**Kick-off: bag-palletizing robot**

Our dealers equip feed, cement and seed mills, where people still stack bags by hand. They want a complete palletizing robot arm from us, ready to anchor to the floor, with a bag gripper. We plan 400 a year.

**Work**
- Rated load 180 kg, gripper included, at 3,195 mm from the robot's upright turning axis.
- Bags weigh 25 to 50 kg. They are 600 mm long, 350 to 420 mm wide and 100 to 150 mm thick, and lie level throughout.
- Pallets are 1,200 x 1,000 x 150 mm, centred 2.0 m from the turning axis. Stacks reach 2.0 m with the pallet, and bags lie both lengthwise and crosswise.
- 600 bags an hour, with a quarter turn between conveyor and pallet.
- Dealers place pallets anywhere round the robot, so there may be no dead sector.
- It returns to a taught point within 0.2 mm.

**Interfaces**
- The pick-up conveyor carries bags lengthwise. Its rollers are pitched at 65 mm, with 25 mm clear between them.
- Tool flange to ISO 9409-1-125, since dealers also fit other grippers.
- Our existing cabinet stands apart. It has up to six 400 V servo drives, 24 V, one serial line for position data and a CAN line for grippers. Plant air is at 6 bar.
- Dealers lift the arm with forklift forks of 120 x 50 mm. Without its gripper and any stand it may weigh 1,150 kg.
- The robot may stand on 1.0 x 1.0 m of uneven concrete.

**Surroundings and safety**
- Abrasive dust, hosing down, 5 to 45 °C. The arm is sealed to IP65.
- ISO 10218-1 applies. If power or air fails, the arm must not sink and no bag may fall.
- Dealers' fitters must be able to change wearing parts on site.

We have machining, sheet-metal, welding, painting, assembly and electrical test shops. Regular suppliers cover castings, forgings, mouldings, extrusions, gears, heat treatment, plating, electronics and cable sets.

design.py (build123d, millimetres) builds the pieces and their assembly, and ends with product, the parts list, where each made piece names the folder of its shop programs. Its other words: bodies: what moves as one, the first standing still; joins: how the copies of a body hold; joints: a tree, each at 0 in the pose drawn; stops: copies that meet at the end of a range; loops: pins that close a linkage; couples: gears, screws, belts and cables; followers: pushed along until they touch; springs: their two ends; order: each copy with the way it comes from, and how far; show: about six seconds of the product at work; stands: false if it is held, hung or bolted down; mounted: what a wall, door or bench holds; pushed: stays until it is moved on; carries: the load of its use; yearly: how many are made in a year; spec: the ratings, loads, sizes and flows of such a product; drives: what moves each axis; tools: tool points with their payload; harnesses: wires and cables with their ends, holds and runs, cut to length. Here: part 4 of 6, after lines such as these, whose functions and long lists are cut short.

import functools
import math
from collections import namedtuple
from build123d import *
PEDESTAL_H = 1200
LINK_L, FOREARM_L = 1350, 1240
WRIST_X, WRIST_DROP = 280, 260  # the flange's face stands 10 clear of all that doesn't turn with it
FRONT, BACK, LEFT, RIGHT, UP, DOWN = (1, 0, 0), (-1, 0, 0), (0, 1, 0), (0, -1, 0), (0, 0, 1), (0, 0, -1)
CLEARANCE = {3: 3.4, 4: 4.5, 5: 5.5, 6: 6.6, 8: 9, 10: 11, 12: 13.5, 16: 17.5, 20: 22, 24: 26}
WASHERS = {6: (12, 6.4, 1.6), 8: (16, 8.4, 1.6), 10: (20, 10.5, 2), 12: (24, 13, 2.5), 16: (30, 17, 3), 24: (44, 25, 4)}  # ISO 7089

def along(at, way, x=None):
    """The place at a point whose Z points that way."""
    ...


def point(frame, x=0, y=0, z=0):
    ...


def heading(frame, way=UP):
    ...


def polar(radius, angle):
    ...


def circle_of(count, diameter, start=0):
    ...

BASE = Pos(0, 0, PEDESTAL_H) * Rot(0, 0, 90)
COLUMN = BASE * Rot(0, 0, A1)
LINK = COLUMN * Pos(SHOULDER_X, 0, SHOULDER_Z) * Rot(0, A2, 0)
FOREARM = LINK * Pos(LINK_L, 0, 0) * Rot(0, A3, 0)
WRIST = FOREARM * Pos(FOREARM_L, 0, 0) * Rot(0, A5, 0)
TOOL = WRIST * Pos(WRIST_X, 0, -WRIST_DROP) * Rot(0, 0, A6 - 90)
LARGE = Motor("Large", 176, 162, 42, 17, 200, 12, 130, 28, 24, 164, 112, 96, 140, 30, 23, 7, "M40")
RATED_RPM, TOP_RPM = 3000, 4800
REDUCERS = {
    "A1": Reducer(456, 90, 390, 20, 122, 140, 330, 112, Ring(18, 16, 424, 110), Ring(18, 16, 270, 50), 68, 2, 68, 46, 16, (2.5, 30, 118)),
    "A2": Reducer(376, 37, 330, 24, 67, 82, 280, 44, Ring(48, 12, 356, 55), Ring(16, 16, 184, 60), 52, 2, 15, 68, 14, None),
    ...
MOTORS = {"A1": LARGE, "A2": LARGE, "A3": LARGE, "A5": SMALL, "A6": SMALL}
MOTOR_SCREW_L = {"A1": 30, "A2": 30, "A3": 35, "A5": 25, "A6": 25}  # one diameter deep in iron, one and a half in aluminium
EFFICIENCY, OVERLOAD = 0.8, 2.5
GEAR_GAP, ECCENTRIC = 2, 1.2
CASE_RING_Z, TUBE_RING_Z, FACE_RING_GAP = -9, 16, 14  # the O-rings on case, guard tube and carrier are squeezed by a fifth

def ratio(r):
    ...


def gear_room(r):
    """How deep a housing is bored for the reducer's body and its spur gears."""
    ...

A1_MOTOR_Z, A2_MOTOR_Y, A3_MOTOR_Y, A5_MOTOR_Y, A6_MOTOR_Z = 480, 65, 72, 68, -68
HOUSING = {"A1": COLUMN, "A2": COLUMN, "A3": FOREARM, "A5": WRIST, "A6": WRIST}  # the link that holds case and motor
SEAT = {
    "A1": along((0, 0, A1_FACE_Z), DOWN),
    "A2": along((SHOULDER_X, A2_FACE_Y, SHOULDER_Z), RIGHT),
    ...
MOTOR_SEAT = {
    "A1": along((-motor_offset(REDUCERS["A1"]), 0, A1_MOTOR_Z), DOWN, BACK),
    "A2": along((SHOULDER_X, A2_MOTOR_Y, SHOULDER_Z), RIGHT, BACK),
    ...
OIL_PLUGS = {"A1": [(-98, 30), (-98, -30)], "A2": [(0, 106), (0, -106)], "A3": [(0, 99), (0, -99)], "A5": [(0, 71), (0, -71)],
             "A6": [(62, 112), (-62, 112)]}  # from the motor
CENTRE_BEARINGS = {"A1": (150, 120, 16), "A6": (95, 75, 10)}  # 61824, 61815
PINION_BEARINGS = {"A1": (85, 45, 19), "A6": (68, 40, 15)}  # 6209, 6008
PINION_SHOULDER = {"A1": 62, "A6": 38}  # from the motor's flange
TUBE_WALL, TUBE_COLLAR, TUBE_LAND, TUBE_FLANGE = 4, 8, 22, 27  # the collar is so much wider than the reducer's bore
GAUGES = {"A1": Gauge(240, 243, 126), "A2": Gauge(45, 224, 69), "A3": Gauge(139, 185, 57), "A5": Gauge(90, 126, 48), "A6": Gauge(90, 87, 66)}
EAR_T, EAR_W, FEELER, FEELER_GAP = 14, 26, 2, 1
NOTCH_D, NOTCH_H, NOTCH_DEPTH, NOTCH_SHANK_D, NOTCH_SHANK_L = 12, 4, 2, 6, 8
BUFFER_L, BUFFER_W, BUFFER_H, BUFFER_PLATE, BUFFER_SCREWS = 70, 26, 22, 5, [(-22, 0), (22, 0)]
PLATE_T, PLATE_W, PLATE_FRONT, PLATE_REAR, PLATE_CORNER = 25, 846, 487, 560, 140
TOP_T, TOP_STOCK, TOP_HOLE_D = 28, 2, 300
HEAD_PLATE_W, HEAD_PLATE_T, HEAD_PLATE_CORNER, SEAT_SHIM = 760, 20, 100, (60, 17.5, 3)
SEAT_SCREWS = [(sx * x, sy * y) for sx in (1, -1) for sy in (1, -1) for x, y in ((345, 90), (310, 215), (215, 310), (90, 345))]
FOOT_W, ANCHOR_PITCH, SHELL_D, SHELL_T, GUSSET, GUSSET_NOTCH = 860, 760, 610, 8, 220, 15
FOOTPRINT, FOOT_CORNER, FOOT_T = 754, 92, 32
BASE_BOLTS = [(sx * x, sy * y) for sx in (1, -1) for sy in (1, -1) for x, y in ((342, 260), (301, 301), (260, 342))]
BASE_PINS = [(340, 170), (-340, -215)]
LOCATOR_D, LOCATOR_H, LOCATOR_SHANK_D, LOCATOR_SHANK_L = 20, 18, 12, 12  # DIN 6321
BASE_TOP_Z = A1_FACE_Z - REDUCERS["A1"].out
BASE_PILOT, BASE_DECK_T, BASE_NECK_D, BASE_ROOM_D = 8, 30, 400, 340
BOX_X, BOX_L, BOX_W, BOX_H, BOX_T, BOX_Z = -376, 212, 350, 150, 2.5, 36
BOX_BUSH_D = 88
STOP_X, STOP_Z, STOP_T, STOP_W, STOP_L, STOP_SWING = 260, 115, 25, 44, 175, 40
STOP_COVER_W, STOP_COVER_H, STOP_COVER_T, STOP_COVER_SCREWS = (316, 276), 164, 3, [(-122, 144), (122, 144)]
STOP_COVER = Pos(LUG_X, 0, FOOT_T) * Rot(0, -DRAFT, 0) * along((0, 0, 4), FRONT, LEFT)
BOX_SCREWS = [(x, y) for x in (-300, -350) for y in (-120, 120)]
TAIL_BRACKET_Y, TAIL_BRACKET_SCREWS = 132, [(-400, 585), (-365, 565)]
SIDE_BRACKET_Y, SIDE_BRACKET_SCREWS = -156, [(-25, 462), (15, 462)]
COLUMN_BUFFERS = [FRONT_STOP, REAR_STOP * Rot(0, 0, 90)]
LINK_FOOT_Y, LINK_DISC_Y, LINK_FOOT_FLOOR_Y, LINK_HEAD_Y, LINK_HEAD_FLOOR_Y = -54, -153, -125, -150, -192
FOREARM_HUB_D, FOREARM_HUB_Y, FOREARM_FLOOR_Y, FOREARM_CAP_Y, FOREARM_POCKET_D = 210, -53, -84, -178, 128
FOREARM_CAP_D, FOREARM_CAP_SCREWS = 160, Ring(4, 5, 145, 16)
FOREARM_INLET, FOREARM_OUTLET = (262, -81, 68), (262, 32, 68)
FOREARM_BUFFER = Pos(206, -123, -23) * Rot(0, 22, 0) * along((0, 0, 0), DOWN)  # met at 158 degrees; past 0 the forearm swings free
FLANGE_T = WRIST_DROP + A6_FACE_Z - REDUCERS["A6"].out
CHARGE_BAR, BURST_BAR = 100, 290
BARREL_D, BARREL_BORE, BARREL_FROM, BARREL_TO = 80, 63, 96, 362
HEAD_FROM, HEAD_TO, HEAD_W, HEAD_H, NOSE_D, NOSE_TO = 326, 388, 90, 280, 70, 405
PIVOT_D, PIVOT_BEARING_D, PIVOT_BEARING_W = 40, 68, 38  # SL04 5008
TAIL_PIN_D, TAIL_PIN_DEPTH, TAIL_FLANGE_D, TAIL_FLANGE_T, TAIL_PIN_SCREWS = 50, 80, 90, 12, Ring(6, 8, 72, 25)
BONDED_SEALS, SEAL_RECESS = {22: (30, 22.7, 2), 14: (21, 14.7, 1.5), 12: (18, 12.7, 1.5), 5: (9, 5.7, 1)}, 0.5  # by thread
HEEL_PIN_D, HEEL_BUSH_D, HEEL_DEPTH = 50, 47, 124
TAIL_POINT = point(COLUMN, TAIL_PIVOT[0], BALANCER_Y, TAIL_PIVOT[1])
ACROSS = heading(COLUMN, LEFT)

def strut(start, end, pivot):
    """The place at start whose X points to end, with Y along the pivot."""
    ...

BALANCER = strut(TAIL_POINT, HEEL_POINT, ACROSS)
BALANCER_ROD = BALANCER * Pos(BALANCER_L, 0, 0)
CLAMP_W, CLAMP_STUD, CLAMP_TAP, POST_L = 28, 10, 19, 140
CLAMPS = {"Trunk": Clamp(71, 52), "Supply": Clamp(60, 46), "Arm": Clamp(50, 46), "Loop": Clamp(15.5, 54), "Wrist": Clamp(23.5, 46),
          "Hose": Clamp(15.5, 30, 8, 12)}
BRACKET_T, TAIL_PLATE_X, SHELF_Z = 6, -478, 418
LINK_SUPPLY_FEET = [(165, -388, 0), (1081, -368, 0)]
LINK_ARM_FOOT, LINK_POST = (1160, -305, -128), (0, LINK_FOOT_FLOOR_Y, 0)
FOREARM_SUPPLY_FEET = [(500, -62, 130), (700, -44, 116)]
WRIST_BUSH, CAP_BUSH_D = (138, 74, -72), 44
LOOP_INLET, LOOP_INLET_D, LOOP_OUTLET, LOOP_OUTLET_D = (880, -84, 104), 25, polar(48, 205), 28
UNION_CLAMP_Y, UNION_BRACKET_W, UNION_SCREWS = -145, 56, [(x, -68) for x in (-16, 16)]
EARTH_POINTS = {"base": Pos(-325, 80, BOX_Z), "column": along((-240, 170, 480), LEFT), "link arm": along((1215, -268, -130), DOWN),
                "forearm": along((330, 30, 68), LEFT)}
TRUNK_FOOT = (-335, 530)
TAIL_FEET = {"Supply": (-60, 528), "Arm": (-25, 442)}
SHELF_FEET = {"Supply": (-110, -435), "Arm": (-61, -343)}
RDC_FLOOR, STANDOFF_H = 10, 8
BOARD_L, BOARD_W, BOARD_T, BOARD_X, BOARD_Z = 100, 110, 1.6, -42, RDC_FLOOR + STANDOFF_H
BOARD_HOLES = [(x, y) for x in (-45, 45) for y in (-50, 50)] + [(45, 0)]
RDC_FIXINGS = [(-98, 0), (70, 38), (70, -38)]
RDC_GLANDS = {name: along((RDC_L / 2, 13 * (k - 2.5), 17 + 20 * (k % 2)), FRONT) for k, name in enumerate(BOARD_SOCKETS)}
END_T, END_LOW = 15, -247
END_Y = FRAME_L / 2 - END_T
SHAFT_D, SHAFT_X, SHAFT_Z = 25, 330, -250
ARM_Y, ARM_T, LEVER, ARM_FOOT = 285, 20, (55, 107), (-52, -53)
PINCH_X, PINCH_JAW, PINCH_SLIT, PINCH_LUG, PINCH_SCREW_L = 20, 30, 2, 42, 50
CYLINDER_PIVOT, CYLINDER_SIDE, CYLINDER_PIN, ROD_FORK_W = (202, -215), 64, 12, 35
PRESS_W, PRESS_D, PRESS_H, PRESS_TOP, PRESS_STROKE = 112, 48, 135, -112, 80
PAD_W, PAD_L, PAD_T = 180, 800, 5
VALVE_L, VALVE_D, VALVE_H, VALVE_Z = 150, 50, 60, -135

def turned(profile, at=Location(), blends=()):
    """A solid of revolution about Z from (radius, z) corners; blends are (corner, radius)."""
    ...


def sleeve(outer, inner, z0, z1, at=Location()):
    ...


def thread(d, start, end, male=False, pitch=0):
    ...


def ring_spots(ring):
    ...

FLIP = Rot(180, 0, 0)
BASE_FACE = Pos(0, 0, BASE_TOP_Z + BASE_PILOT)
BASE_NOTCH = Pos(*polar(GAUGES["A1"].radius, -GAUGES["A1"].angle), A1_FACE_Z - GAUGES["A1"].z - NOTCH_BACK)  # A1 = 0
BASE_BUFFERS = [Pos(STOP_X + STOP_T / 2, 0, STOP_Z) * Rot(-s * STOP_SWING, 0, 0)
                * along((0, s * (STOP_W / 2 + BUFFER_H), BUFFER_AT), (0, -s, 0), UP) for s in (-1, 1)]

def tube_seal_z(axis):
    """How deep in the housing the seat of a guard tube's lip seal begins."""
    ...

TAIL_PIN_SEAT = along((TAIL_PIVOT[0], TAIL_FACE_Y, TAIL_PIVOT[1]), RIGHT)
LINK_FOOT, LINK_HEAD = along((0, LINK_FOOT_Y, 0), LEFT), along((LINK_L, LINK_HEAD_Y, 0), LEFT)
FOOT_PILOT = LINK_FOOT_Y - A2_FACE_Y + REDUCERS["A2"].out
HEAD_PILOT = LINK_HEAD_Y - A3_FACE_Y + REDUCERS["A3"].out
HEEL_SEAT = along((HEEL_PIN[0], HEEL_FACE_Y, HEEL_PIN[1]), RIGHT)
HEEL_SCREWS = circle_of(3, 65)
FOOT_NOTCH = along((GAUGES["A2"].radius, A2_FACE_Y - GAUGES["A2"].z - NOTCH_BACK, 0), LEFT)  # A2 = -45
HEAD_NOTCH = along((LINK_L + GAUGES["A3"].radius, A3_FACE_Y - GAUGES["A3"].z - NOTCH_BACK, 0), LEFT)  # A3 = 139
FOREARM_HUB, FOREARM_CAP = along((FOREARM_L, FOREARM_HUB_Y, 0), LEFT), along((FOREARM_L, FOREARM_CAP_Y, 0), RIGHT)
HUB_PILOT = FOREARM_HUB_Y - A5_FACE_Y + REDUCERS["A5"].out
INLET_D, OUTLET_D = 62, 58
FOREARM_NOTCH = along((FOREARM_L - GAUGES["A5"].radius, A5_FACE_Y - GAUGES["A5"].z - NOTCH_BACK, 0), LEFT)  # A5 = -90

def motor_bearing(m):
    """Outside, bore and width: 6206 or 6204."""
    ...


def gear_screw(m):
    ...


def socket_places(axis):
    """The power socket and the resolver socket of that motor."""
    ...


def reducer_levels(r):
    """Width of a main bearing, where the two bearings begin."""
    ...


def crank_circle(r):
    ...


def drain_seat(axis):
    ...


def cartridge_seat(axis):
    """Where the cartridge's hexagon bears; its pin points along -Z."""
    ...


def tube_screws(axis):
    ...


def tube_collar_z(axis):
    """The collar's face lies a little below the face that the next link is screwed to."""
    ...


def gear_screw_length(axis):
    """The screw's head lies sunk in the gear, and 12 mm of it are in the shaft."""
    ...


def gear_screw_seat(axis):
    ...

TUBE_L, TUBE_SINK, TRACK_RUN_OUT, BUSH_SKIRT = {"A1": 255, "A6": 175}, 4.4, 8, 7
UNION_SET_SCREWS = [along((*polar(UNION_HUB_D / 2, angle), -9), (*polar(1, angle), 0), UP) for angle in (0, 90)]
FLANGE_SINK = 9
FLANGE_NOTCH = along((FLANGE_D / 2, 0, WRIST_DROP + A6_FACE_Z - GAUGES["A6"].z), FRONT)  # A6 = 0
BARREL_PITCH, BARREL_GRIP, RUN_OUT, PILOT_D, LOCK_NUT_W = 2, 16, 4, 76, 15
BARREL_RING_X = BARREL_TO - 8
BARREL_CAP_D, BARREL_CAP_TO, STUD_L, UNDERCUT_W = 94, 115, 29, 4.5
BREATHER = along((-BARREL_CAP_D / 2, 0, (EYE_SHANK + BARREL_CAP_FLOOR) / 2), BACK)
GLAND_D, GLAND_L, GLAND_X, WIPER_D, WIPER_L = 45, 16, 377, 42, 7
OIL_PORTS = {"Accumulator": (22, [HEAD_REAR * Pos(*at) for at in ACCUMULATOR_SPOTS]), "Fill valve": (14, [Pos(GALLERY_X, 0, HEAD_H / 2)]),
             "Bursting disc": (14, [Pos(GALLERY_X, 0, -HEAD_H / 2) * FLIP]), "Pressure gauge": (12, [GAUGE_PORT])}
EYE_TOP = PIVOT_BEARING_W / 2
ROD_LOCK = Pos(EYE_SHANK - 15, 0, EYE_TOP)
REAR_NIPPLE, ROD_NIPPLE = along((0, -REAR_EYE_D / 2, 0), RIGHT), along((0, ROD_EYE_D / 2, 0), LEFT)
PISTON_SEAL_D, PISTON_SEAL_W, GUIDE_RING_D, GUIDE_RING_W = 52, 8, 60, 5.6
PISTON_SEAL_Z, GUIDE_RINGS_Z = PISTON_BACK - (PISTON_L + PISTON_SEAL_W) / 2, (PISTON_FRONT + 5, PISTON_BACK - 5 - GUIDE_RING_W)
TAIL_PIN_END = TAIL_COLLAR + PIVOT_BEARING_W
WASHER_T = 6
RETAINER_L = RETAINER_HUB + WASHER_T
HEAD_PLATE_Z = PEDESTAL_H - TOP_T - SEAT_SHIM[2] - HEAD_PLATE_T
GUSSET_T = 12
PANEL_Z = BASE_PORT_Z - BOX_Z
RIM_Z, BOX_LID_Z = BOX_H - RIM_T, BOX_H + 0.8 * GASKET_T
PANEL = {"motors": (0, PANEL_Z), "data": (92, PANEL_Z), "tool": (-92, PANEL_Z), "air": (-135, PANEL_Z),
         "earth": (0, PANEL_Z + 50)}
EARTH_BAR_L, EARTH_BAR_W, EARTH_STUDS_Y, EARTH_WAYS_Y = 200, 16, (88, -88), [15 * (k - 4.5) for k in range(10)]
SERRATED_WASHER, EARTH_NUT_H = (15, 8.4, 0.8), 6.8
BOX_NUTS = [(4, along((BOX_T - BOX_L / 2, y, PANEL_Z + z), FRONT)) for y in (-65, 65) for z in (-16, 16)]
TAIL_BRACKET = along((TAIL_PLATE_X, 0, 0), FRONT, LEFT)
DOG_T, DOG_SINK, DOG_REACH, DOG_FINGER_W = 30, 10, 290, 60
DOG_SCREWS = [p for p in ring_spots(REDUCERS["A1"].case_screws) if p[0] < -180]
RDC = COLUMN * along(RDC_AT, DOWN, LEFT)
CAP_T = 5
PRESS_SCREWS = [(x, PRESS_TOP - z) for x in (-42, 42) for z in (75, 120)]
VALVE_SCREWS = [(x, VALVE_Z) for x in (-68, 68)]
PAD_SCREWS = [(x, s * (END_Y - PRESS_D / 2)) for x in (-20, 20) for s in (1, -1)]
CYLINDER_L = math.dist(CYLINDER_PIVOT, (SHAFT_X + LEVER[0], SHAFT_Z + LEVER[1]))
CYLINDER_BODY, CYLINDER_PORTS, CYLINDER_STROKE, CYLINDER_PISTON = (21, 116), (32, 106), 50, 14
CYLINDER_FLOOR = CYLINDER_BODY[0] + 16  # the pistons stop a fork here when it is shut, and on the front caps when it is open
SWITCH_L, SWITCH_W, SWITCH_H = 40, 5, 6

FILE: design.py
def make_fork_cylinder():
    start, end = CYLINDER_BODY
    with BuildPart() as cylinder:
        with BuildSketch(Plane.YZ.offset(start)):
            RectangleRounded(CYLINDER_SIDE, CYLINDER_SIDE, 8)
            with PolarLocations(CYLINDER_SIDE / 2, 4):
                with Locations((0, -13), (0, 13)):
                    Rectangle(7, 5, mode=Mode.SUBTRACT)
        extrude(amount=end - start)
        with BuildSketch(Plane.XZ):
            Circle(13)
            Rectangle(start, 26, align=(Align.MIN, Align.CENTER))
            Circle(CYLINDER_PIN / 2, mode=Mode.SUBTRACT)
        extrude(amount=8, both=True)
        cap = CYLINDER_FLOOR + CYLINDER_PISTON + CYLINDER_STROKE
        add(turned([(0, CYLINDER_FLOOR), (25, CYLINDER_FLOOR), (25, cap), (8, cap), (8, end), (0, end)], along((0, 0, 0), FRONT)),
            mode=Mode.SUBTRACT)
    return cylinder.part


def make_fork_cylinder_rod():
    """Piston, rod, lock nut and rod fork, with the clevis pin at the origin."""
    back = CYLINDER_FLOOR - CYLINDER_L
    face = back + CYLINDER_PISTON
    with BuildPart() as rod:
        add(turned([(0, back), (24.95, back), (24.95, face), (7.95, face), (7.95, -22), (0, -22)], along((0, 0, 0), FRONT)))
        with BuildSketch(Plane.YZ.offset(-28)):
            RegularPolygon(11, 6, major_radius=False)
        extrude(amount=-7)
        with BuildSketch(Plane.XZ):
            Circle(12)
            Rectangle(28, 24, align=(Align.MAX, Align.CENTER))
        extrude(amount=ROD_FORK_W / 2, both=True)
        Box(43, ARM_T + 0.4, 30, mode=Mode.SUBTRACT)
        Cylinder(CYLINDER_PIN / 2, ROD_FORK_W, rotation=(90, 0, 0), mode=Mode.SUBTRACT)
    return rod.part


CLIP_Z = -ROD_FORK_W / 2 - 1.4


def make_clevis_pin():
    r, head, tip = CYLINDER_PIN / 2 - 0.03, ROD_FORK_W / 2, -ROD_FORK_W / 2 - 5
    with BuildPart() as pin:
        add(turned([(0, tip), (r - 1, tip), (r, tip + 1), (r, head), (9, head), (9, head + 3), (0, head + 3)]))
        add(sleeve(CYLINDER_PIN, 9, CLIP_Z, CLIP_Z + 1.15), mode=Mode.SUBTRACT)
    return pin.part


def make_clevis_clip():
    with BuildPart() as clip:
        with BuildSketch():
            Circle(9.25)
            Circle(4.5, mode=Mode.SUBTRACT)
            Rectangle(10, 7.6, align=(Align.MIN, Align.CENTER), mode=Mode.SUBTRACT)
        extrude(amount=1.1)
    return clip.part


PRESS_YOKE = 12


def make_clamp_cylinder():
    """A guided cylinder, with its top at z = 0 and its mounting face on +Y."""
    with BuildPart() as cylinder:
        with BuildSketch():
            RectangleRounded(PRESS_W, PRESS_D, 4)
            with Locations((-30, -8), (30, -8)):
                Circle(8, mode=Mode.SUBTRACT)
            with Locations((0, -PRESS_D / 2)):
                Rectangle(SWITCH_W, 7, mode=Mode.SUBTRACT)
        extrude(amount=-PRESS_H)
        add(turned([(0, -15), (16, -15), (16, -27 - PRESS_STROKE), (6, -27 - PRESS_STROKE), (6, -PRESS_H), (0, -PRESS_H)]),
            mode=Mode.SUBTRACT)
        with Locations(*[along((x, PRESS_D / 2, z - PRESS_TOP), LEFT) for x, z in PRESS_SCREWS]):
            Hole(4, 18)
    return cylinder.part


def make_clamp_cylinder_rod():
    with BuildPart() as rod:
        with BuildSketch(Plane.XY.offset(-PRESS_H - 2)):
            RectangleRounded(PRESS_W - 4, PRESS_D - 6, 4)
        extrude(amount=-PRESS_YOKE)
        add(turned([(0, -15), (15.95, -15), (15.95, -27), (5.95, -27), (5.95, -PRESS_H - 2), (0, -PRESS_H - 2)]))
        add([sleeve(15.9, 0, -PRESS_H - 2, 0, Pos(x, -8, 0)) for x in (-30, 30)])
        add([sleeve(8, 0, -PRESS_H - 2 - PRESS_YOKE, -PRESS_H - 2, Pos(x, 0, 0)) for x, _ in PAD_SCREWS[::2]], mode=Mode.SUBTRACT)
    return rod.part


def make_valve_block():
    """A manifold with six 5/2 valves, bus node and inputs; Z points away from the plate that it is screwed to."""
    with BuildPart() as block:
        with BuildSketch():
            RectangleRounded(VALVE_L, VALVE_H, 3)
            with Locations(*[(x, 0) for x, _ in VALVE_SCREWS]):
                Circle(CLEARANCE[6] / 2, mode=Mode.SUBTRACT)
        extrude(amount=28)
        with BuildSketch(Plane.XY.offset(28)):
            with GridLocations(19, 0, 6, 1):
                RectangleRounded(17, VALVE_H, 2)
        extrude(amount=VALVE_D - 28)
    return block.part


# ================================================================ where the copies go, in the order of assembly
ORANGE, CHARCOAL, MOTOR_GREY, FRAME_GREY = "#e07a4e paint", "#45474c paint", "#4e5154 paint", "#70767f paint"
PLACES, BODIES, BOUGHT, JOINS, O_RINGS = {}, {"base": []}, {}, [], {}
HOUSING_BODY = {"A1": "column", "A2": "column", "A3": "forearm", "A5": "wrist", "A6": "wrist"}
CARRIER_BODY = {"A1": "base", "A2": "link arm", "A3": "link arm", "A5": "forearm", "A6": "gripper"}
CARRIER = {axis: frame * Pos(0, 0, REDUCERS[axis].out - pilot) * FLIP for axis, frame, pilot in (
    ("A1", BASE * BASE_FACE, BASE_PILOT), ("A2", LINK * LINK_FOOT, FOOT_PILOT), ("A3", LINK * LINK_HEAD, HEAD_PILOT),
    ("A5", FOREARM * FOREARM_HUB, HUB_PILOT), ("A6", TOOL * Pos(0, 0, FLANGE_T), 0))}


def place(piece, body, *locations, **bought):
    """Notes copies of a piece on a body, and gives their names."""
    known = PLACES.setdefault(piece, [])
    names = [f"{piece}-{len(known) + k + 1}" for k in range(len(locations))]
    known += locations
    BODIES.setdefault(body, []).extend(names)
    if bought:
        BOUGHT[piece] = bought
    return names


def join(names, other, how):
    JOINS.extend([name, other, how] for name in names)
    return names


def put(names, frame=None, travel=60, way=UP):
    return {"put": names, "from": heading(frame, way), "travel": travel} if frame else {"put": names}


def as_group(name, steps, frame, travel, way=UP):
    return [{"group": name, "steps": steps}, put(["@" + name], frame, travel, way)]


def screws(size, length, body, frame, spots=((0, 0),), travel=0, **look):
    """Grade 10.9, tightened by torque, with medium threadlocker."""
    return put(place(f"Screw M{size}x{length}", body, *[frame * Pos(x, y, 0) for x, y in spots], bought=f"ISO4762 M{size}x{length}",
                     **look), frame, travel or length + 2)


def washed(size, length, body, frame, spots=((0, 0),), travel=0):
    """Screws that bear on aluminium do so through hardened washers."""
    washers = place(f"Washer M{size}", body, *[frame * Pos(x, y, 0) for x, y in spots], bought=f"ISO7089 M{size}")
    return [put(washers, frame, travel or 40), screws(size, length, body, frame * Pos(0, 0, WASHERS[size][2]), spots, travel)]


def screw_ring(ring, body, frame, travel=0):
    return screws(ring.size, ring.length, body, frame, ring_spots(ring), travel)


def from_aside(step, frame, way, distance):
    """The same step, for pieces that are first brought in across it."""
    return {"put": step["put"], "path": [list(Vector(step["from"]) * step["travel"]), list(Vector(heading(frame, way)) * distance)]}


def stud(d, length, pitch=0):
    return [thread(d, (0, 0, 0), (0, 0, -length), True, pitch)]


def o_ring(name, body, frame, bore, cord):
    O_RINGS[name] = bore, cord
    return place(f"{name} O-ring", body, frame, bought=f"ORING {bore}x{cord}", material="rubber FKM")


def tube_top(axis):
    return CARRIER[axis] * Pos(0, 0, tube_collar_z(axis) - TUBE_L[axis]) * FLIP


def fit_guard_tube(axis, piece):
    body, frame, length = CARRIER_BODY[axis], tube_top(axis) * Pos(0, 0, -TUBE_L[axis]), TUBE_L[axis]
    tube, ring = place(piece, body, frame), o_ring(piece, body, frame * Pos(0, 0, TUBE_RING_Z), REDUCERS[axis].bore_d - 4, 2)
    return [*as_group(piece.lower(), [put(tube), put(ring, frame, length)], frame, length + 10, DOWN),
            screws(4, 10, body, frame * Pos(0, 0, TUBE_SINK) * FLIP, tube_screws(axis))]


def hub_screws(axis, floor, travel=0):
    ring = REDUCERS[axis].hub_screws
    return washed(ring.size, ring.length, CARRIER_BODY[axis], floor, ring_spots(ring), travel)


def fit_notch_pin(body, holder, frame):
    return put(join(place("Notch pin", body, frame), holder, "press"), frame, NOTCH_SHANK_L + 4)


def fit_buffer(body, frame):
    unit = dict(bought=f"polyurethane buffer block {BUFFER_L}x{BUFFER_W}x{BUFFER_H}, 95 Shore A, bonded to a steel plate")
    sole = place("Buffer plate", body, frame, **unit, material="steel", grams=68, finish="zinc steel")
    block = place("Stop buffer", body, frame, **unit, material="polyurethane rubber", grams=34, finish="black rubber")
    return [put(sole + join(block, sole[0], "glue"), frame, 15), screws(6, 16, body, frame * Pos(0, 0, BUFFER_PLATE), BUFFER_SCREWS, 36)]


def reducer_name(axis):
    return f"{'hollow ' * bool(REDUCERS[axis].first)}cycloidal reducer {REDUCERS[axis].flange_d} mm, {ratio(REDUCERS[axis]):.0f}:1"


REDUCER_GRAMS = {  # case, carrier, bearing, disc, crankshaft, input gear, centre gear, spur gear
    "A1": (49000, 43000, 2800, 15700, 1000, 1230, 9900, 750),
    "A2": (17500, 25000, 1500, 8000, 700, 200, 0, 1500),
    "A3": (13000, 14000, 1000, 4600, 370, 390, 0, 930),
    "A5": (6200, 4700, 450, 1400, 110, 120, 0, 250),
    "A6": (6300, 5800, 520, 1600, 90, 520, 1280, 100),
}


def bearing_of(target, frame):
    """The angle about a frame's Z at which another place lies."""
    seen = (frame.inverse() * target).position
    return math.degrees(math.atan2(seen.Y, seen.X))


def in_mesh(frame, teeth, driver, driver_teeth):
    """A gear's place, turned so that its teeth fall between the driver's."""
    return frame * Rot(0, 0, bearing_of(driver, frame) - (180 - bearing_of(frame, driver) * driver_teeth) / teeth)


OIL_PLUG = dict(bought="magnetic screw plug M12x1.5 with FKM face ring", material="steel", grams=14, finish="zinc steel",
                threads=stud(12, 12, 1.5))


def fit_reducer(axis, housing, spare=()):
    """The reducer goes into its housing as one unit; screws, zeroing cartridge and oil plugs follow."""
    r, seat, hub, outer, inner = REDUCERS[axis], HOUSING[axis] * SEAT[axis], CARRIER[axis], HOUSING_BODY[axis], CARRIER_BODY[axis]
    _, bearings, discs, _ = reducer_levels(r)
    unit, grams, gauge = dict(bought=reducer_name(axis), material="steel"), REDUCER_GRAMS[axis], cartridge_seat(axis)
    tapped = [thread(r.hub_screws.size, (x, y, r.out), (x, y, r.out - 1.5 * r.hub_screws.size - 2)) for x, y in ring_spots(r.hub_screws)]
    ports = [thread(12, point(gauge), point(gauge, z=-EAR_T), pitch=1)]
    if r.first:
        floor = tube_collar_z(axis) - TUBE_COLLAR
        tapped += [thread(4, (x, y, floor), (x, y, floor - 9)) for x, y in tube_screws(axis)]
        ports.append(thread(12, point(drain_seat(axis)), point(drain_seat(axis), z=-13.5), pitch=1.5))
    pinion = HOUSING[axis] * MOTOR_SEAT[axis]
    sun = in_mesh(hub, r.first[2], pinion, r.first[1]) if r.first else pinion
    throw = r.pins * bearing_of(seat * Pos(1, 0, 0), hub)
    cranks = [hub * Pos(x, y, 0) for x, y in circle_of(3, crank_circle(r))]
    parts = [
        *place(f"{axis} reducer case", outer, seat, **unit, grams=grams[0], finish=ORANGE, threads=ports),
        *place(f"{axis} reducer carrier", inner, hub, **unit, grams=grams[1], finish="steel", threads=tapped),
        *place(f"{axis} main bearing", outer, *[seat * Pos(0, 0, z) for z in bearings], **unit, grams=grams[2], finish="chrome"),
        *place(f"{axis} cycloid disc", inner, *[hub * Rot(0, 0, 180 * k) * Pos(*polar(ECCENTRIC, throw), z) for k, z in enumerate(discs)],
               **unit, grams=grams[3], finish="blackened steel"),
        *place(f"{axis} crankshaft", inner, *[crank * Rot(0, 0, throw) for crank in cranks], **unit, grams=grams[4], finish="steel"),
        *place(f"{axis} spur gear", inner, *[in_mesh(crank * Pos(0, 0, -r.back - GEAR_GAP), r.planet, sun, r.sun) for crank in cranks],
               **unit, grams=grams[7], finish="steel"),
        *place(f"{axis} output seal", outer, seat * Pos(0, 0, r.front - 8), bought=unit["bought"], material="rubber FKM",
               grams=r.hub_d // 3, finish="black rubber"),
    ]
    rings = [put(o_ring(f"{axis} case", outer, seat * Pos(0, 0, CASE_RING_Z), r.body_d - 5.5, 3), seat, 80, DOWN)]
    steps = []
    if not r.first:
        rings.append(put(o_ring(f"{axis} carrier", inner, hub * Pos(0, 0, r.out - 0.8), r.bore_d + FACE_RING_GAP, 2), seat, 20))
    else:
        across, _, width = CENTRE_BEARINGS[axis]
        bearing = dict(**unit, grams=across * width // 5, finish="chrome")
        parts += [*place(f"{axis} centre gear", f"{axis} centre gear", sun, **unit, grams=grams[6], finish="blackened steel"),
                  *place(f"{axis} centre bearing", inner, hub * Pos(0, 0, -r.back), **bearing),
                  *place(f"{axis} centre bearing", outer, seat * Pos(0, 0, -tube_seal_z(axis)), **bearing)]
        rings.append(put(place("Oil plug", outer, seat * drain_seat(axis), **OIL_PLUG), seat * drain_seat(axis), 14))
        seal = place(f"{axis} tube seal", outer, seat * Pos(0, 0, -tube_seal_z(axis) - 2) * FLIP, material="rubber FKM", grams=40,
                     bought=f"radial shaft seal with dust lip {r.bore_d - 2}x{r.bore_d + 18}x8", finish="black rubber")
        steps.append(put(join(seal, housing, "press"), seat, 100))
    pad = HOUSING[axis] * MOTOR_SEAT[axis] * FLIP
    white_cap = axis in ("A2", "A3")  # the others come with a small steel cap
    cartridge = place("Zeroing cartridge" if white_cap else "Capped cartridge", outer, seat * gauge,
                      bought="mastering gauge cartridge M12x1", material="steel", grams=45, finish="zinc steel",
                      threads=stud(12, EAR_T, 1) + [thread(16, (0, 0, 20), (0, 0, 6), True, 1)] * white_cap)
    steps += [
        *as_group(f"{axis} reducer", [put(parts), *rings], seat, gear_room(r) + 30),
        screws(r.case_screws.size, r.case_screws.length, outer, seat * Pos(0, 0, r.flange_t),
               [p for p in ring_spots(r.case_screws) if p not in spare], finish=ORANGE),
        put(cartridge, seat * gauge, EAR_T + 4),
        put(place("Oil plug", outer, *[pad * Pos(x, y, 0) for x, y in OIL_PLUGS[axis]], **OIL_PLUG), pad, 14),
    ]
    if white_cap:
        steps.append(put(place("Cartridge cap", outer, seat * gauge * Pos(0, 0, 6)), seat * gauge, 15))
    return steps


def fit_motor(axis):
    """The input gear is screwed onto the motor's spline, and both go in together."""
    m, seat, body, rotor = MOTORS[axis], HOUSING[axis] * MOTOR_SEAT[axis], HOUSING_BODY[axis], f"{axis} rotor"
    unit = dict(bought=f"AC servo motor 400 V, {m.kw} kW at {RATED_RPM} rpm, {TOP_RPM} rpm at most, {m.torque} N m and {m.amps} A at standstill, "
                       f"{m.torque * OVERLOAD:g} N m peak, with 24 V brake and resolver")
    grams = (3900, 1400, 9600, 6500, 200, 3550, 160, 260) if m is LARGE else (1950, 530, 3800, 2700, 110, 1250, 90, 90)
    width, (power, feedback) = motor_bearing(m)[2], socket_places(axis)
    parts = [
        *place(f"{m.name} motor housing", body, seat, **unit, material="aluminium", grams=grams[0], finish=MOTOR_GREY),
        *place(f"{m.name} motor end shield", body, seat, **unit, material="aluminium", grams=grams[1], finish=MOTOR_GREY),
        *place(f"{m.name} motor stator", body, seat, **unit, material="steel", grams=grams[2], finish="copper"),
        *place(f"{m.name} motor rotor", rotor, seat, **unit, material="steel", grams=grams[3], finish="steel",
               threads=[thread(gear_screw(m), (0, 0, m.reach), (0, 0, m.reach - 22))]),
        *place(f"{m.name} motor bearing", body, seat * Pos(0, 0, -2 - width), seat * Pos(0, 0, -m.body - width), **unit, material="steel",
               grams=grams[4], finish="chrome"),
        *place(f"{m.name} motor brake", body, seat, **unit, material="steel", grams=grams[5], finish="blackened steel"),
        *place(f"{m.name} motor resolver", body, seat, **unit, material="steel", grams=grams[6], finish="brass"),
        *place(f"{m.name} motor socket", body, power, **unit, material="zinc", grams=grams[7], finish="nickel"),
        *place(f"{m.name} motor feedback socket", body, feedback, **unit, material="zinc", grams=90, finish="nickel"),
    ]
    MOTOR_PARTS[axis] = parts
    ring = o_ring(f"{m.name} motor", body, seat * Pos(0, 0, 3.4), m.spigot - 4, 2)
    gear = place(f"{axis} input gear", rotor, seat, bought=reducer_name(axis), material="steel", grams=REDUCER_GRAMS[axis][5],
                 finish="steel")
    bench = [put(parts), put(ring, seat, 40)]
    if axis in PINION_BEARINGS:  # the inner ring is pressed on, and the outer ring floats in the housing
        across, bore, width = PINION_BEARINGS[axis]
        outer, inner = (place(f"{axis} pinion bearing {name} ring", on, seat * Pos(0, 0, PINION_SHOULDER[axis] - width), material="steel",
                              bought=f"deep groove ball bearing {bore}x{across}x{width}", grams=across * width // 8, finish="chrome")
                        for name, on in (("outer", body), ("inner", rotor)))
        bench += as_group(f"{axis} pinion", [put(gear), put(outer + join(inner, gear[0], "press"), seat, 70, DOWN)], seat, 30)
    else:
        bench.append(put(gear, seat, 30))
    bench.append(screws(gear_screw(m), gear_screw_length(axis), rotor, seat * Pos(0, 0, gear_screw_seat(axis))))
    return [*as_group(f"{axis} motor", bench, seat, 330 if axis == "A1" else 200, DOWN),
            screws(m.screw, MOTOR_SCREW_L[axis], body, seat * Pos(0, 0, -m.flange) * FLIP, circle_of(4, m.circle, 45))]


MOTOR_PARTS, HOLDS, EARTH_SCREWS = {}, {}, {}


def fit_clamp(hold, kind, body, frame, lean=0):
    """A ball insert lets the conduit lean in its clamp; the insert is left off"""
    clamp = CLAMPS[kind]
    names = place(f"{kind} clamp", body, frame, bought=f"hinged conduit clamp {clamp.bore} mm on an M{clamp.stud} stud", material="PA6",
                  grams=round(2.5 * clamp.bore), finish="#505050 plastic", threads=stud(clamp.stud, clamp.length))
    if hold:
        HOLDS[hold] = {"by": names[0], "at": point(frame, z=clamp.height), "along": heading(frame * Rot(0, -lean, 0), FRONT)}
    return put(names, frame, 20)


def bolt_clamp(hold, kind, frame, body="column"):
    """A clamp on a bracket, with a nut behind it."""
    back = frame * Pos(0, 0, -BRACKET_T) * FLIP
    return [fit_clamp(hold, kind, body, frame), put(place("Clamp nut", body, back, bought=f"ISO4032 M{CLAMP_STUD}"), back, 14)]


def serrated_washers(body, *frames):
    return put(place("Serrated washer", body, *frames, bought="serrated lock washer DIN 6798 A 8.4", material="steel", grams=1,
                     finish="zinc steel"), frames[0], 30)


def fit_earth_screw(body, frame):
    seat = frame * Pos(0, 0, SERRATED_WASHER[2])
    steps = [serrated_washers(body, frame), screws(8, 16, body, seat)]
    EARTH_SCREWS[body] = steps[1]["put"][0], seat
    return steps


def fit_gland(name):
    frame = RDC * RDC_GLANDS[name]
    names = place("Converter gland", "column", frame, bought="EMC cable gland M12x1.5 for 3 to 6.5 mm, IP68, with O-ring and screen spring",
                  material="brass", grams=14, finish="nickel", threads=stud(12, 6, 1.5))
    HOLDS[f"{name} gland"] = {"by": names[0], "at": point(frame, z=6), "along": heading(frame)}
    return put(names, frame, 10)


BUSHES = {"Inlet bush": (INLET_D, 50, 12), "Outlet bush": (OUTLET_D, 24.5, 12), "Cap bush": (CAP_BUSH_D, 24, 8),
          "Box bush": (BOX_BUSH_D, 71, 12), "Loop inlet bush": (LOOP_INLET_D, 15.5, 12), "Loop outlet bush": (LOOP_OUTLET_D, 23, 8)}


def fit_bush(hold, piece, body, frame, wall_copy):
    outer, bore, length = BUSHES[piece]
    names = place(piece, body, frame, bought=f"slit cable grommet {outer}/{bore}", material="rubber NBR", grams=outer // 2,
                  finish="black rubber")
    HOLDS[hold] = {"by": names[0], "at": point(frame, z=(9 - length) / 2), "along": heading(frame)}
    return put(join(names, wall_copy, "press"), frame, length + 4)


# ---------------------------------------------------------------- pedestal, base and column
STOP_LEVER = BASE * along((STOP_X, 0, STOP_Z), FRONT, LEFT) * Rot(0, 0, STOP_SWING)
A1_HEADS = COLUMN * SEAT["A1"] * Pos(0, 0, REDUCERS["A1"].flange_t)
PIN_LINE = bearing_of(Pos(*BASE_PINS[0]), Pos(*BASE_PINS[1]))
join(["Pedestal shell-1", *[f"Gusset-{k + 1}" for k in range(4)]], "Head plate-1", "weld")
ORDER = [
    put(place("Foot plate", "base", Location())),
    put(join(place("Pedestal shell", "base", Pos(0, 0, PLATE_T)), "Foot plate-1", "weld"), BASE),
    put(join(join(place("Gusset", "base", *[Rot(0, 0, 45 + 90 * k) * along((SHELL_D / 2, GUSSET_T / 2, PLATE_T), RIGHT) for k in range(4)]),
                  "Foot plate-1", "weld"), "Pedestal shell-1", "weld"), BASE, PEDESTAL_H),
    put(place("Head plate", "base", Pos(0, 0, HEAD_PLATE_Z)), BASE),
    put(place("Seat shim", "base", *[Pos(x, y, HEAD_PLATE_Z + HEAD_PLATE_T) for x, y in SEAT_SCREWS], material="stainless steel", grams=60,
              bought="laminated peel shim {1}x{0}x{2}".format(*SEAT_SHIM), finish="stainless steel"), BASE),
    put(place("Top plate", "base", BASE * Pos(0, 0, -TOP_T)), BASE),
    *[from_aside(step, side, FRONT, 300) for k in range(4) for side in [Rot(0, 0, 90 * k)]
      for step in washed(16, 50, "base", side * Pos(0, 0, HEAD_PLATE_Z) * FLIP, [(x, y) for x, y in SEAT_SCREWS if x > abs(y)])],
    *[put(join(place(piece, "base", BASE * Pos(*at) * Rot(0, 0, PIN_LINE), bought=f"locating pin DIN 6321 form {form}, {LOCATOR_D} g6",
                     material="steel", grams=50, finish="steel"), "Top plate-1", "press"), BASE)
      for piece, form, at in zip(("Locating pin", "Diamond pin"), "BC", BASE_PINS)],
    *as_group("turntable", [
        put(place("Rotating column", "column", COLUMN)),
        *fit_reducer("A1", "Rotating column-1", DOG_SCREWS),
        put(place("Stop dog", "column", A1_HEADS), A1_HEADS),
        screws(16, REDUCERS["A1"].case_screws.length + DOG_T - DOG_SINK, "column", A1_HEADS * Pos(0, 0, DOG_T - DOG_SINK), DOG_SCREWS),
        *fit_guard_tube("A1", "Cable tube"),
        from_aside(put(join(place("Cable tube bush", "base", tube_top("A1"), bought="push-on conduit end bush 110 mm", material="PA6",
                                  grams=56, finish="black plastic"), "Cable tube-1", "press"), COLUMN), COLUMN, (-1, 0, 2), 450),
        *as_group("base frame", [put(place("Base frame", "base", BASE)),
                                 fit_notch_pin("base", "Base frame-1", BASE * BASE_NOTCH * Rot(0, 0, -GAUGES["A1"].angle)),
                                 *[step for at in BASE_BUFFERS for step in fit_buffer("base", BASE * at)]], BASE, 40, DOWN),
        screw_ring(REDUCERS["A1"].hub_screws, "base", BASE * Pos(0, 0, BASE_TOP_Z - BASE_DECK_T) * FLIP),
    ], BASE, 60),
    *[from_aside(put(place(piece, "base", *[BASE * Pos(x, y, z) for x, y in BASE_BOLTS[k:k + 3]], bought=bought, finish="zinc steel"), BASE,
                     65), BASE, (*BASE_BOLTS[k + 1], 0), 300)
      for k in range(0, len(BASE_BOLTS), 3)
      for piece, z, bought in (("Base washer", FOOT_T, "ISO7089 M24"), ("Base bolt", FOOT_T + 4, "ISO4017 M24x60"))],
    *as_group("stop lever", [
        put(join(place("Lever pin", "base", STOP_LEVER * Pos(0, 0, STOP_T + 0.4)), "Base frame-1", "press")),
        put(place("Stop lever", "stop lever", STOP_LEVER), STOP_LEVER, 70, DOWN),
        put(place("Washer M24", "base", STOP_LEVER * FLIP, bought="ISO7089 M24"), STOP_LEVER, 50, DOWN),
    ], STOP_LEVER, 150),
    put(place("Stop cover", "base", BASE * STOP_COVER), BASE * STOP_COVER, 150),
    screws(6, 16, "base", BASE * STOP_COVER * Pos(0, 0, STOP_COVER_T), STOP_COVER_SCREWS),
    *fit_motor("A1"),
    *[step for at in COLUMN_BUFFERS for step in fit_buffer("column", COLUMN * at)],
    *fit_reducer("A2", "Rotating column-1"),
    *fit_motor("A2"),
]

# ---------------------------------------------------------------- link arm, forearm and wrist
UNION_BRACKET = WRIST * Pos(WRIST_X, 0, A6_MOTOR_Z)
UNION = Location(tube_top("A6").position, WRIST.orientation)

UNION_ROTOR = UNION * Rot(0, 0, -135)
UNION_UNIT = dict(bought="rotary union with slip ring: one 8 mm air way at 10 bar, eight 2 A circuits for 24 V and CAN, IP65, "
                         "rotor with 1 m of lead and hose",
                  material="aluminium", finish="aluminium")
ORDER += [
    *as_group("link arm", [
        put(place("Link arm", "link arm", LINK)),
        *[fit_notch_pin("link arm", "Link arm-1", LINK * notch) for notch in (FOOT_NOTCH, HEAD_NOTCH)],
        put(join(place("Heel bush", "link arm", LINK * HEEL_SEAT), "Link arm-1", "press"), LINK * HEEL_SEAT, HEEL_DEPTH + 10),
        *fit_earth_screw("link arm", LINK * EARTH_POINTS["link arm"]),
    ], LINK, 200, RIGHT),
    *hub_screws("A2", LINK * along((0, LINK_FOOT_FLOOR_Y, 0), RIGHT), 360),
    *as_group("forearm", [
        put(place("Forearm", "forearm", FOREARM)),
        *fit_reducer("A3", "Forearm-1"),
        *fit_buffer("forearm", FOREARM * FOREARM_BUFFER),
        fit_notch_pin("forearm", "Forearm-1", FOREARM * FOREARM_NOTCH),
        fit_bush("inlet", "Inlet bush", "forearm", FOREARM * along(FOREARM_INLET, RIGHT), "Forearm-1"),
        fit_bush("outlet", "Outlet bush", "forearm", FOREARM * along(FOREARM_OUTLET, LEFT), "Forearm-1"),
        fit_bush("loop inlet", "Loop inlet bush", "forearm", FOREARM * Pos(*LOOP_INLET), "Forearm-1"),
        *fit_earth_screw("forearm", FOREARM * EARTH_POINTS["forearm"]),
    ], LINK, 120, LEFT),
    *hub_screws("A3", LINK * along((LINK_L, LINK_HEAD_FLOOR_Y, 0), RIGHT)),
    *fit_motor("A3"),
    *as_group("wrist", [
        put(place("Wrist frame", "wrist", WRIST)),
        *fit_reducer("A5", "Wrist frame-1"),
        *fit_reducer("A6", "Wrist frame-1"),
        *fit_guard_tube("A6", "Wrist tube"),
        *as_group("tool flange", [put(place("Tool flange", "gripper", TOOL)), fit_notch_pin("gripper", "Tool flange-1", TOOL * FLANGE_NOTCH)],
                  TOOL, 40, DOWN),
        screw_ring(REDUCERS["A6"].hub_screws, "gripper", TOOL * Pos(0, 0, FLANGE_SINK) * FLIP),
        put(place("Union bracket", "wrist", UNION_BRACKET), WRIST, 40),
        screws(8, 20, "wrist", UNION_BRACKET * Pos(0, 0, BRACKET_T), UNION_SCREWS),
        put(place("Union stator", "wrist", UNION, **UNION_UNIT, grams=480)
            + place("Union rotor", "gripper", UNION_ROTOR, **UNION_UNIT, grams=320,
                    threads=[thread(5, point(at), point(at, z=-6)) for at in UNION_SET_SCREWS]), WRIST, 40),
        *[put(place("Union set screw", "gripper", UNION_ROTOR * at, bought="ISO4026 M5x6"), UNION_ROTOR * at, 8) for at in UNION_SET_SCREWS],
        *bolt_clamp("union", "Wrist", UNION_BRACKET * Pos(0, UNION_CLAMP_Y, BRACKET_T) * Rot(0, 0, 90), "wrist"),
    ], WRIST, 120, LEFT),
    *hub_screws("A5", FOREARM * along((FOREARM_L, FOREARM_FLOOR_Y, 0), RIGHT)),
    *fit_motor("A5"),
    *fit_motor("A6"),
    put(place("Forearm cap", "forearm", FOREARM * FOREARM_CAP), FOREARM * FOREARM_CAP),
    screw_ring(FOREARM_CAP_SCREWS, "forearm", FOREARM * FOREARM_CAP * Pos(0, 0, CAP_T)),
    fit_bush("cap", "Cap bush", "forearm", FOREARM * FOREARM_CAP * Pos(0, 0, CAP_T), "Forearm cap-1"),
    fit_bush("loop outlet", "Loop outlet bush", "forearm", FOREARM * FOREARM_CAP * Pos(*LOOP_OUTLET, CAP_T), "Forearm cap-1"),
]

# ---------------------------------------------------------------- brackets, boxes and clamps
BOX = BASE * Pos(BOX_X, 0, BOX_Z)
BOARD = RDC * Pos(BOARD_X, 0, BOARD_Z)
POST = LINK * along(LINK_POST, RIGHT)
TRUNK_SEAT = COLUMN * along((TRUNK_FOOT[0], TAIL_BRACKET_Y + BRACKET_T, TRUNK_FOOT[1]), LEFT, (-1, 0, -2))


def on_panel(name):
    return BOX * along((-BOX_L / 2, *PANEL[name]), BACK)


def behind_panel(name):
    return on_panel(name) * Pos(0, 0, -BOX_T) * FLIP


EARTH_STUDS = [on_panel("earth") * Pos(0, y, 0) for y in EARTH_STUDS_Y]
CELL_LUG = EARTH_STUDS[0] * Pos(0, 0, SERRATED_WASHER[2] + EARTH_NUT_H)
ORDER += [
    *fit_earth_screw("column", COLUMN * EARTH_POINTS["column"]),
    put(place("Side bracket", "column", COLUMN * Pos(0, 0, SHELF_Z)), COLUMN, 60, RIGHT),
    screws(10, 20, "column", COLUMN * along((0, SIDE_BRACKET_Y - BRACKET_T, 0), RIGHT), SIDE_BRACKET_SCREWS),
    *as_group("converter", [
        put(place("Tail bracket", "column", COLUMN * TAIL_BRACKET)),
        put(join(place("Weld nut", "column", TRUNK_SEAT * Pos(0, 0, -BRACKET_T) * FLIP, bought="weld nut DIN 929 M10", material="steel",
                       grams=10,
                       finish=FRAME_GREY, threads=[thread(CLAMP_STUD, (0, 0, 0), (0, 0, 8))]), "Tail bracket-1", "weld"), TRUNK_SEAT,
                       20, DOWN),
        *[step for kind, foot in TAIL_FEET.items()
          for step in bolt_clamp(f"{kind} tail", kind, COLUMN * along((TAIL_PLATE_X, *foot), BACK, RIGHT))],
        put(place("Converter box", "column", RDC), RDC),
        put(place("Bonded seal M5", "column", *[RDC * Pos(x, y, RDC_FLOOR) for x, y in RDC_FIXINGS],
                  bought="bonded sealing washer 5.7x9x1, NBR lip", material="steel", grams=0.3, finish="zinc steel"), RDC, 70),
        screws(5, 16, "column", RDC * Pos(0, 0, RDC_FLOOR + BONDED_SEALS[5][2]), RDC_FIXINGS, 70),
        put(place("Standoff", "column", *[RDC * Pos(BOARD_X + x, y, RDC_FLOOR) for x, y in BOARD_HOLES],
                  bought="hexagon spacer M3x8 male-female", material="brass", grams=2,
                  finish="brass", threads=[*stud(3, 5), thread(3, (0, 0, 8), (0, 0, 2))]), RDC, 70),
        put(place("Converter board", "column", BOARD), RDC),
        screws(3, 6, "column", BOARD * Pos(0, 0, BOARD_T), BOARD_HOLES, 70),
        *map(fit_gland, RDC_GLANDS),
    ], COLUMN, 300, BACK),
    screws(10, 20, "column", COLUMN * along((0, TAIL_BRACKET_Y + BRACKET_T, 0), LEFT), [(x, -z) for x, z in TAIL_BRACKET_SCREWS]),
    fit_clamp("trunk", "Trunk", "column", TRUNK_SEAT),
    *[step for (kind, foot), turn in zip(SHELF_FEET.items(), (-10, 0))
      for step in bolt_clamp(f"{kind} shelf", kind, COLUMN * Pos(*foot, SHELF_Z + BRACKET_T) * Rot(0, 0, turn))],
    *[fit_clamp(f"link {k + 1}", "Supply", "link arm", LINK * along(foot, RIGHT), 8 * k) for k, foot in enumerate(LINK_SUPPLY_FEET)],
    put(place("Clamp post", "link arm", POST), POST, 20),
    fit_clamp(None, "Trunk", "link arm", POST * Pos(0, 0, POST_L) * Rot(0, 0, -25)),  # a wide ring that only guides
    fit_clamp("window", "Arm", "link arm", LINK * along(LINK_ARM_FOOT, DOWN, (2, -1, 0))),
    fit_clamp("forearm 1", "Supply", "forearm", FOREARM * Pos(*FOREARM_SUPPLY_FEET[0]) * Rot(0, 0, 15)),
    fit_clamp("forearm 2", "Loop", "forearm", FOREARM * Pos(*FOREARM_SUPPLY_FEET[1])),
    fit_bush("wrist", "Cap bush", "wrist", WRIST * along(WRIST_BUSH, LEFT), "Wrist frame-1"),
    *as_group("connector box", [
        put(place("Connector box", "base", BOX)),
        put(join(BOX_SIDES := place("Connector box side", "base", *[BOX * Rot(0, 0, turn) * along((0, BOX_W / 2 - BOX_T, 0), RIGHT)
                                                                    for turn in (0, 180)]), "Connector box-1", "weld"), BOX, BOX_H),
        put(place("Connector box rim", "base", BOX * Pos(0, 0, RIM_Z)), BOX),
        *[put(join(place(f"Clinch nut M{size}", "base", BOX * at, bought=f"CLINCH M{size}"), "Connector box-1", "press"), BOX * at, 10)
          for size, at in BOX_NUTS],
        fit_bush("box", "Box bush", "base", BOX * along((BOX_L / 2 - BOX_T, 0, PANEL_Z), BACK), "Connector box-1"),
        put(place("Motor connector", "base", on_panel("motors"),
                  bought="heavy-duty bulkhead connector 24 B, 15 poles 40 A 690 V, 10 brake poles and leading earth contact",
                  material="aluminium", grams=380, finish="grey paint"), on_panel("motors"), 20),
        screws(4, 10, "base", on_panel("motors") * Pos(0, 0, 5), [(x, y) for x in (-16, 16) for y in (-65, 65)]),
        put(place("Panel socket", "base", on_panel("data"), on_panel("tool"), bought="M23 panel socket, 12 poles, M20x1.5",
                  material="brass", grams=70, finish="nickel", threads=stud(20, 14, 1.5))
            + place("Air bulkhead", "base", on_panel("air"), bought="bulkhead push-in fitting 8 mm, M20x1.5", material="brass", grams=60,
                    finish="brass", threads=stud(20, 14, 1.5)), on_panel("air"), 20),
        put(place("Panel nut", "base", *map(behind_panel, ("data", "tool", "air")), bought="lock nut M20x1.5", material="brass", grams=8,
                  finish="nickel",
                  threads=[thread(20, (0, 0, 4), (0, 0, 0), pitch=1.5)]), behind_panel("air"), 20),
        from_aside(put(place("Earth bar", "base", behind_panel("earth"), bought="brass earth bar, ten ways to 16 mm2", material="brass",
                             grams=390, finish="brass"), BOX, 20, FRONT), BOX, UP, BOX_H),
        from_aside(screws(8, 40, "base", behind_panel("earth") * Pos(0, 0, EARTH_BAR_W), [(0, y) for y in EARTH_STUDS_Y], 45), BOX, UP, BOX_H),
        serrated_washers("base", *EARTH_STUDS),
        put(place("Earth nut", "base", *[at * Pos(0, 0, SERRATED_WASHER[2]) for at in EARTH_STUDS], bought="ISO4032 M8"), CELL_LUG, 30),
        *[put(place("Washer M8", "base", CELL_LUG * Pos(0, 0, k * WASHERS[8][2]), bought="ISO7089 M8"), CELL_LUG, 30) for k in (0, 1)],
        put(place("Earth nut", "base", CELL_LUG * Pos(0, 0, 2 * WASHERS[8][2])), CELL_LUG, 30),
    ], BASE, 140, BACK),
    *[from_aside(screws(8, 16, "base", BASE * Pos(0, 0, BOX_Z + BOX_T), BOX_SCREWS[k::2], BOX_H + 16), BASE, way, 400)
      for k, way in enumerate((RIGHT, LEFT))],
    *[from_aside({**step, "travel": BOX_H + 16}, BASE, LEFT, 400)
      for step in fit_earth_screw("base", BASE * EARTH_POINTS["base"] * Pos(0, 0, BOX_T))],
]
join(["Connector box-1", *BOX_SIDES], "Connector box rim-1", "weld")

# ---------------------------------------------------------------- counterbalance
TAIL_PIN = COLUMN * TAIL_PIN_SEAT
REAR_EYE, ROD_EYE = BALANCER * along((0, 0, 0), LEFT), BALANCER_ROD * along((0, 0, 0), LEFT, BACK)
ROD = BALANCER_ROD * along((0, 0, 0), BACK)
ON_ROD = BALANCER * along((0, 0, 0), FRONT)
RUBBER = dict(material="rubber NBR", finish="black rubber")


def fit_bearing(name, frame, outer, inner, bought, grams):
    """outer and inner: the body of each ring, and the copy that it is pressed into or onto, if any."""
    rings = []
    for ring, (body, seat) in (("outer", outer), ("inner", inner)):
        rings += place(f"{name} {ring} ring", body, frame, bought=bought, material="steel", finish="chrome", grams=grams)
        if seat:
            join(rings[-1:], seat, "press")
    return put(rings, frame, 60)


def fit_pivot_bearing(eye, outer, inner):
    return fit_bearing("Pivot bearing", eye * Pos(0, 0, -PIVOT_BEARING_W / 2), outer, inner,
                       "sealed cylindrical roller bearing SL04 5008 C3, 40x68x38", 280)


def fit_eye(piece, body, frame, nipple_seat):
    nipple = frame * nipple_seat
    return [put(place(piece, body, frame), frame, 35, BACK),
            put(place("Set screw", body, frame * ROD_LOCK * Pos(0, 0, 1), bought="ISO4026 M8x8"), frame, 15),
            put(place("Grease nipple", body, nipple, bought="grease nipple DIN 71412 A M6", material="steel", grams=3, finish="zinc steel",
                      threads=stud(6, 5)), nipple, 10)]


def fit_oil_port(piece, shank, **bought):
    size, ports = OIL_PORTS[piece]
    outer, bore, thickness = BONDED_SEALS[size]
    faces = [BALANCER * port * Pos(0, 0, -SEAL_RECESS) for port in ports]
    return [put(place(f"Bonded seal M{size}", "balancer", *faces, bought=f"bonded sealing washer {bore}x{outer}x{thickness}, NBR lip, 400 bar",
                      material="steel", grams=size // 6, finish="zinc steel"), faces[0], 10),
            put(place(piece, "balancer", *[face * Pos(0, 0, thickness) for face in faces], threads=stud(size, shank, 1.5), **bought),
                faces[0], shank + 4)]


ORDER += [
    put(join(place("Tail pin", "column", TAIL_PIN), "Rotating column-1", "press"), TAIL_PIN, TAIL_PIN_DEPTH + 10),
    screw_ring(TAIL_PIN_SCREWS, "column", TAIL_PIN * Pos(0, 0, TAIL_FLANGE_T)),
    {"group": "counterbalance", "steps": [
        put(place("Balancer barrel", "balancer", ON_ROD)),
        put(o_ring("Barrel", "balancer", ON_ROD * Pos(0, 0, BARREL_RING_X), 71, 3), BALANCER, 30, FRONT),
        *as_group("piston and rod", [
            put(place("Piston rod", "balancer rod", ROD)),
            put(place("Piston", "balancer rod", ROD), ROD, 30),
            put(place("Piston seal", "balancer rod", ROD * Pos(0, 0, PISTON_SEAL_Z), grams=10, **RUBBER,
                      bought=f"hydraulic piston seal {BARREL_BORE}x{PISTON_SEAL_D}x{PISTON_SEAL_W}"), ROD, 30),
            {**put(place("Guide ring", "balancer rod", *[ROD * Pos(0, 0, z) for z in GUIDE_RINGS_Z], material="PTFE", grams=8,
                         bought=f"bronze-filled PTFE guide tape {GUIDE_RING_W}x1.5, scarf cut", flexible=True, finish="#6b5a42 plastic")),
             "in_place": "wound"},
        ], BALANCER, 270, FRONT),
        *as_group("head", [
            put(place("Balancer head", "balancer", BALANCER)),
            put(join(place("Rod seal", "balancer", ON_ROD * Pos(0, 0, GLAND_X), bought="hydraulic rod seal with guide ring 32x45x16",
                           grams=20, **RUBBER), "Balancer head-1", "press"), BALANCER, 70, BACK),
            put(join(place("Rod wiper", "balancer", ON_ROD * Pos(0, 0, NOSE_TO) * FLIP, bought="metal-cased wiper seal 32x42x7", grams=8,
                           **RUBBER), "Balancer head-1", "press"), BALANCER, 15, FRONT),
        ], BALANCER, 400, FRONT),
        put(place("Lock nut", "balancer", ON_ROD * Pos(0, 0, BARREL_CAP_TO), bought="slotted lock nut KM 16, M80x2", material="steel",
                  grams=400, finish="blackened steel", threads=[thread(BARREL_D, (0, 0, LOCK_NUT_W), (0, 0, 0), pitch=BARREL_PITCH)]),
            BALANCER, 40, BACK),
        put(place("Barrel cap", "balancer", ON_ROD), BALANCER, 25, BACK),
        put(place("Breather", "balancer", ON_ROD * BREATHER, bought="sintered bronze breather filter M10x1", material="brass", grams=10,
                  finish="brass", threads=stud(10, 6, 1)), ON_ROD * BREATHER, 10),
        *fit_eye("Rear eye", "balancer", REAR_EYE, REAR_NIPPLE),
        put(place("Bellows", "balancer rod", ON_ROD * Pos(0, 0, HEAD_TO), bought="rod bellows 110, cuffs 70 and 32, with two band clips",
                  material="rubber CR", grams=300, finish="#8c8a84 rubber"), BALANCER, 240, FRONT),
        *fit_eye("Rod eye", "balancer rod", ROD_EYE, ROD_NIPPLE),
        *fit_oil_port("Accumulator", 16, bought=f"diaphragm accumulator 0.95 l, 330 bar, charged with nitrogen to {CHARGE_BAR} bar",
                      material="steel", grams=4600, finish="#6c6c6e paint"),
        *fit_oil_port("Fill valve", 12, bought="hydraulic fill valve M14x1.5", material="brass", grams=60, finish="brass"),
        *fit_oil_port("Bursting disc", 12, bought=f"bursting disc plug {BURST_BAR} bar M14x1.5", material="brass", grams=25, finish="brass"),
        *fit_oil_port("Pressure gauge", 12, bought="pressure gauge 63 mm, 400 bar", material="stainless steel", grams=200,
                      finish="stainless steel"),
        fit_pivot_bearing(REAR_EYE, ("balancer", "Rear eye-1"), ("column", "Tail pin-1")),
        put(place("Eye circlip", "balancer", REAR_EYE * Pos(0, 0, EYE_TOP), bought="circlip for bores DIN 472 68x2.5",
                  material="spring steel", grams=20, finish="blackened steel", flexible=True), REAR_EYE, 20),
        fit_pivot_bearing(ROD_EYE, ("balancer rod", "Rod eye-1"), ("link arm", "Heel pin-1")),
    ]},
    # it is pushed onto the tail pin with its rod raised, and swung down into the fork
    {**put(["@counterbalance"], COLUMN, 260, RIGHT), "turn": {"at": TAIL_POINT, "axis": ACROSS, "angle": -20}},
    put(place("Retaining washer", "column", TAIL_PIN * Pos(0, 0, TAIL_PIN_END)), TAIL_PIN, 20),
    screws(12, 30, "column", TAIL_PIN * Pos(0, 0, TAIL_PIN_END + RETAINER_L)),
    put(join(place("Heel pin", "link arm", LINK * HEEL_SEAT), "Link arm-1", "press"), LINK * HEEL_SEAT, HEEL_DEPTH + 10),
    screws(6, 20, "link arm", LINK * HEEL_SEAT * Pos(0, 0, WASHER_T), HEEL_SCREWS),
]

# ---------------------------------------------------------------- gripper
HALVES = {"right": TOOL, "left": TOOL * Rot(0, 0, 180)}  # each half has one end plate and one fork
END_PLATES = [half * along((0, -END_Y, 0), RIGHT) for half in HALVES.values()]
END_FACES = [frame * Pos(0, 0, END_T) for frame in END_PLATES]
PRESSES = [half * Rot(0, 0, 180) * Pos(0, END_Y - PRESS_D / 2, PRESS_TOP) for half in HALVES.values()]
VALVES = END_FACES[0] * Pos(0, VALVE_Z, 0)
PAD_Z = PRESS_TOP - PRESS_H - 2 - PRESS_YOKE - PAD_T
CYLINDERS = {f"{side} cylinder {k + 1}": strut(point(half, CYLINDER_PIVOT[0], y, CYLINDER_PIVOT[1]),
                                               point(half, SHAFT_X + LEVER[0], y, SHAFT_Z + LEVER[1]), heading(half, LEFT))
             for side, half in HALVES.items() for k, y in enumerate((-ARM_Y, ARM_Y))}
FORK_CYLINDER = dict(bought="compact air cylinder, bore 50, stroke 50, cushioned, with long rod, rear clevis, rod fork and position switch")
CLAMP_CYLINDER = dict(bought="guided air cylinder, bore 32, stroke 80, with two-point position switch")
SWITCH = dict(material="PA6", grams=5, finish="black plastic")
SHAFTS = {side: half * Pos(SHAFT_X, 0, SHAFT_Z) for side, half in HALVES.items()}


def pinch_screws(side, y):
    return washed(10, PINCH_SCREW_L, f"{side} fork", SHAFTS[side] * Pos(PINCH_X, 0, -PINCH_JAW) * FLIP, [(0, -y), (0, y)])
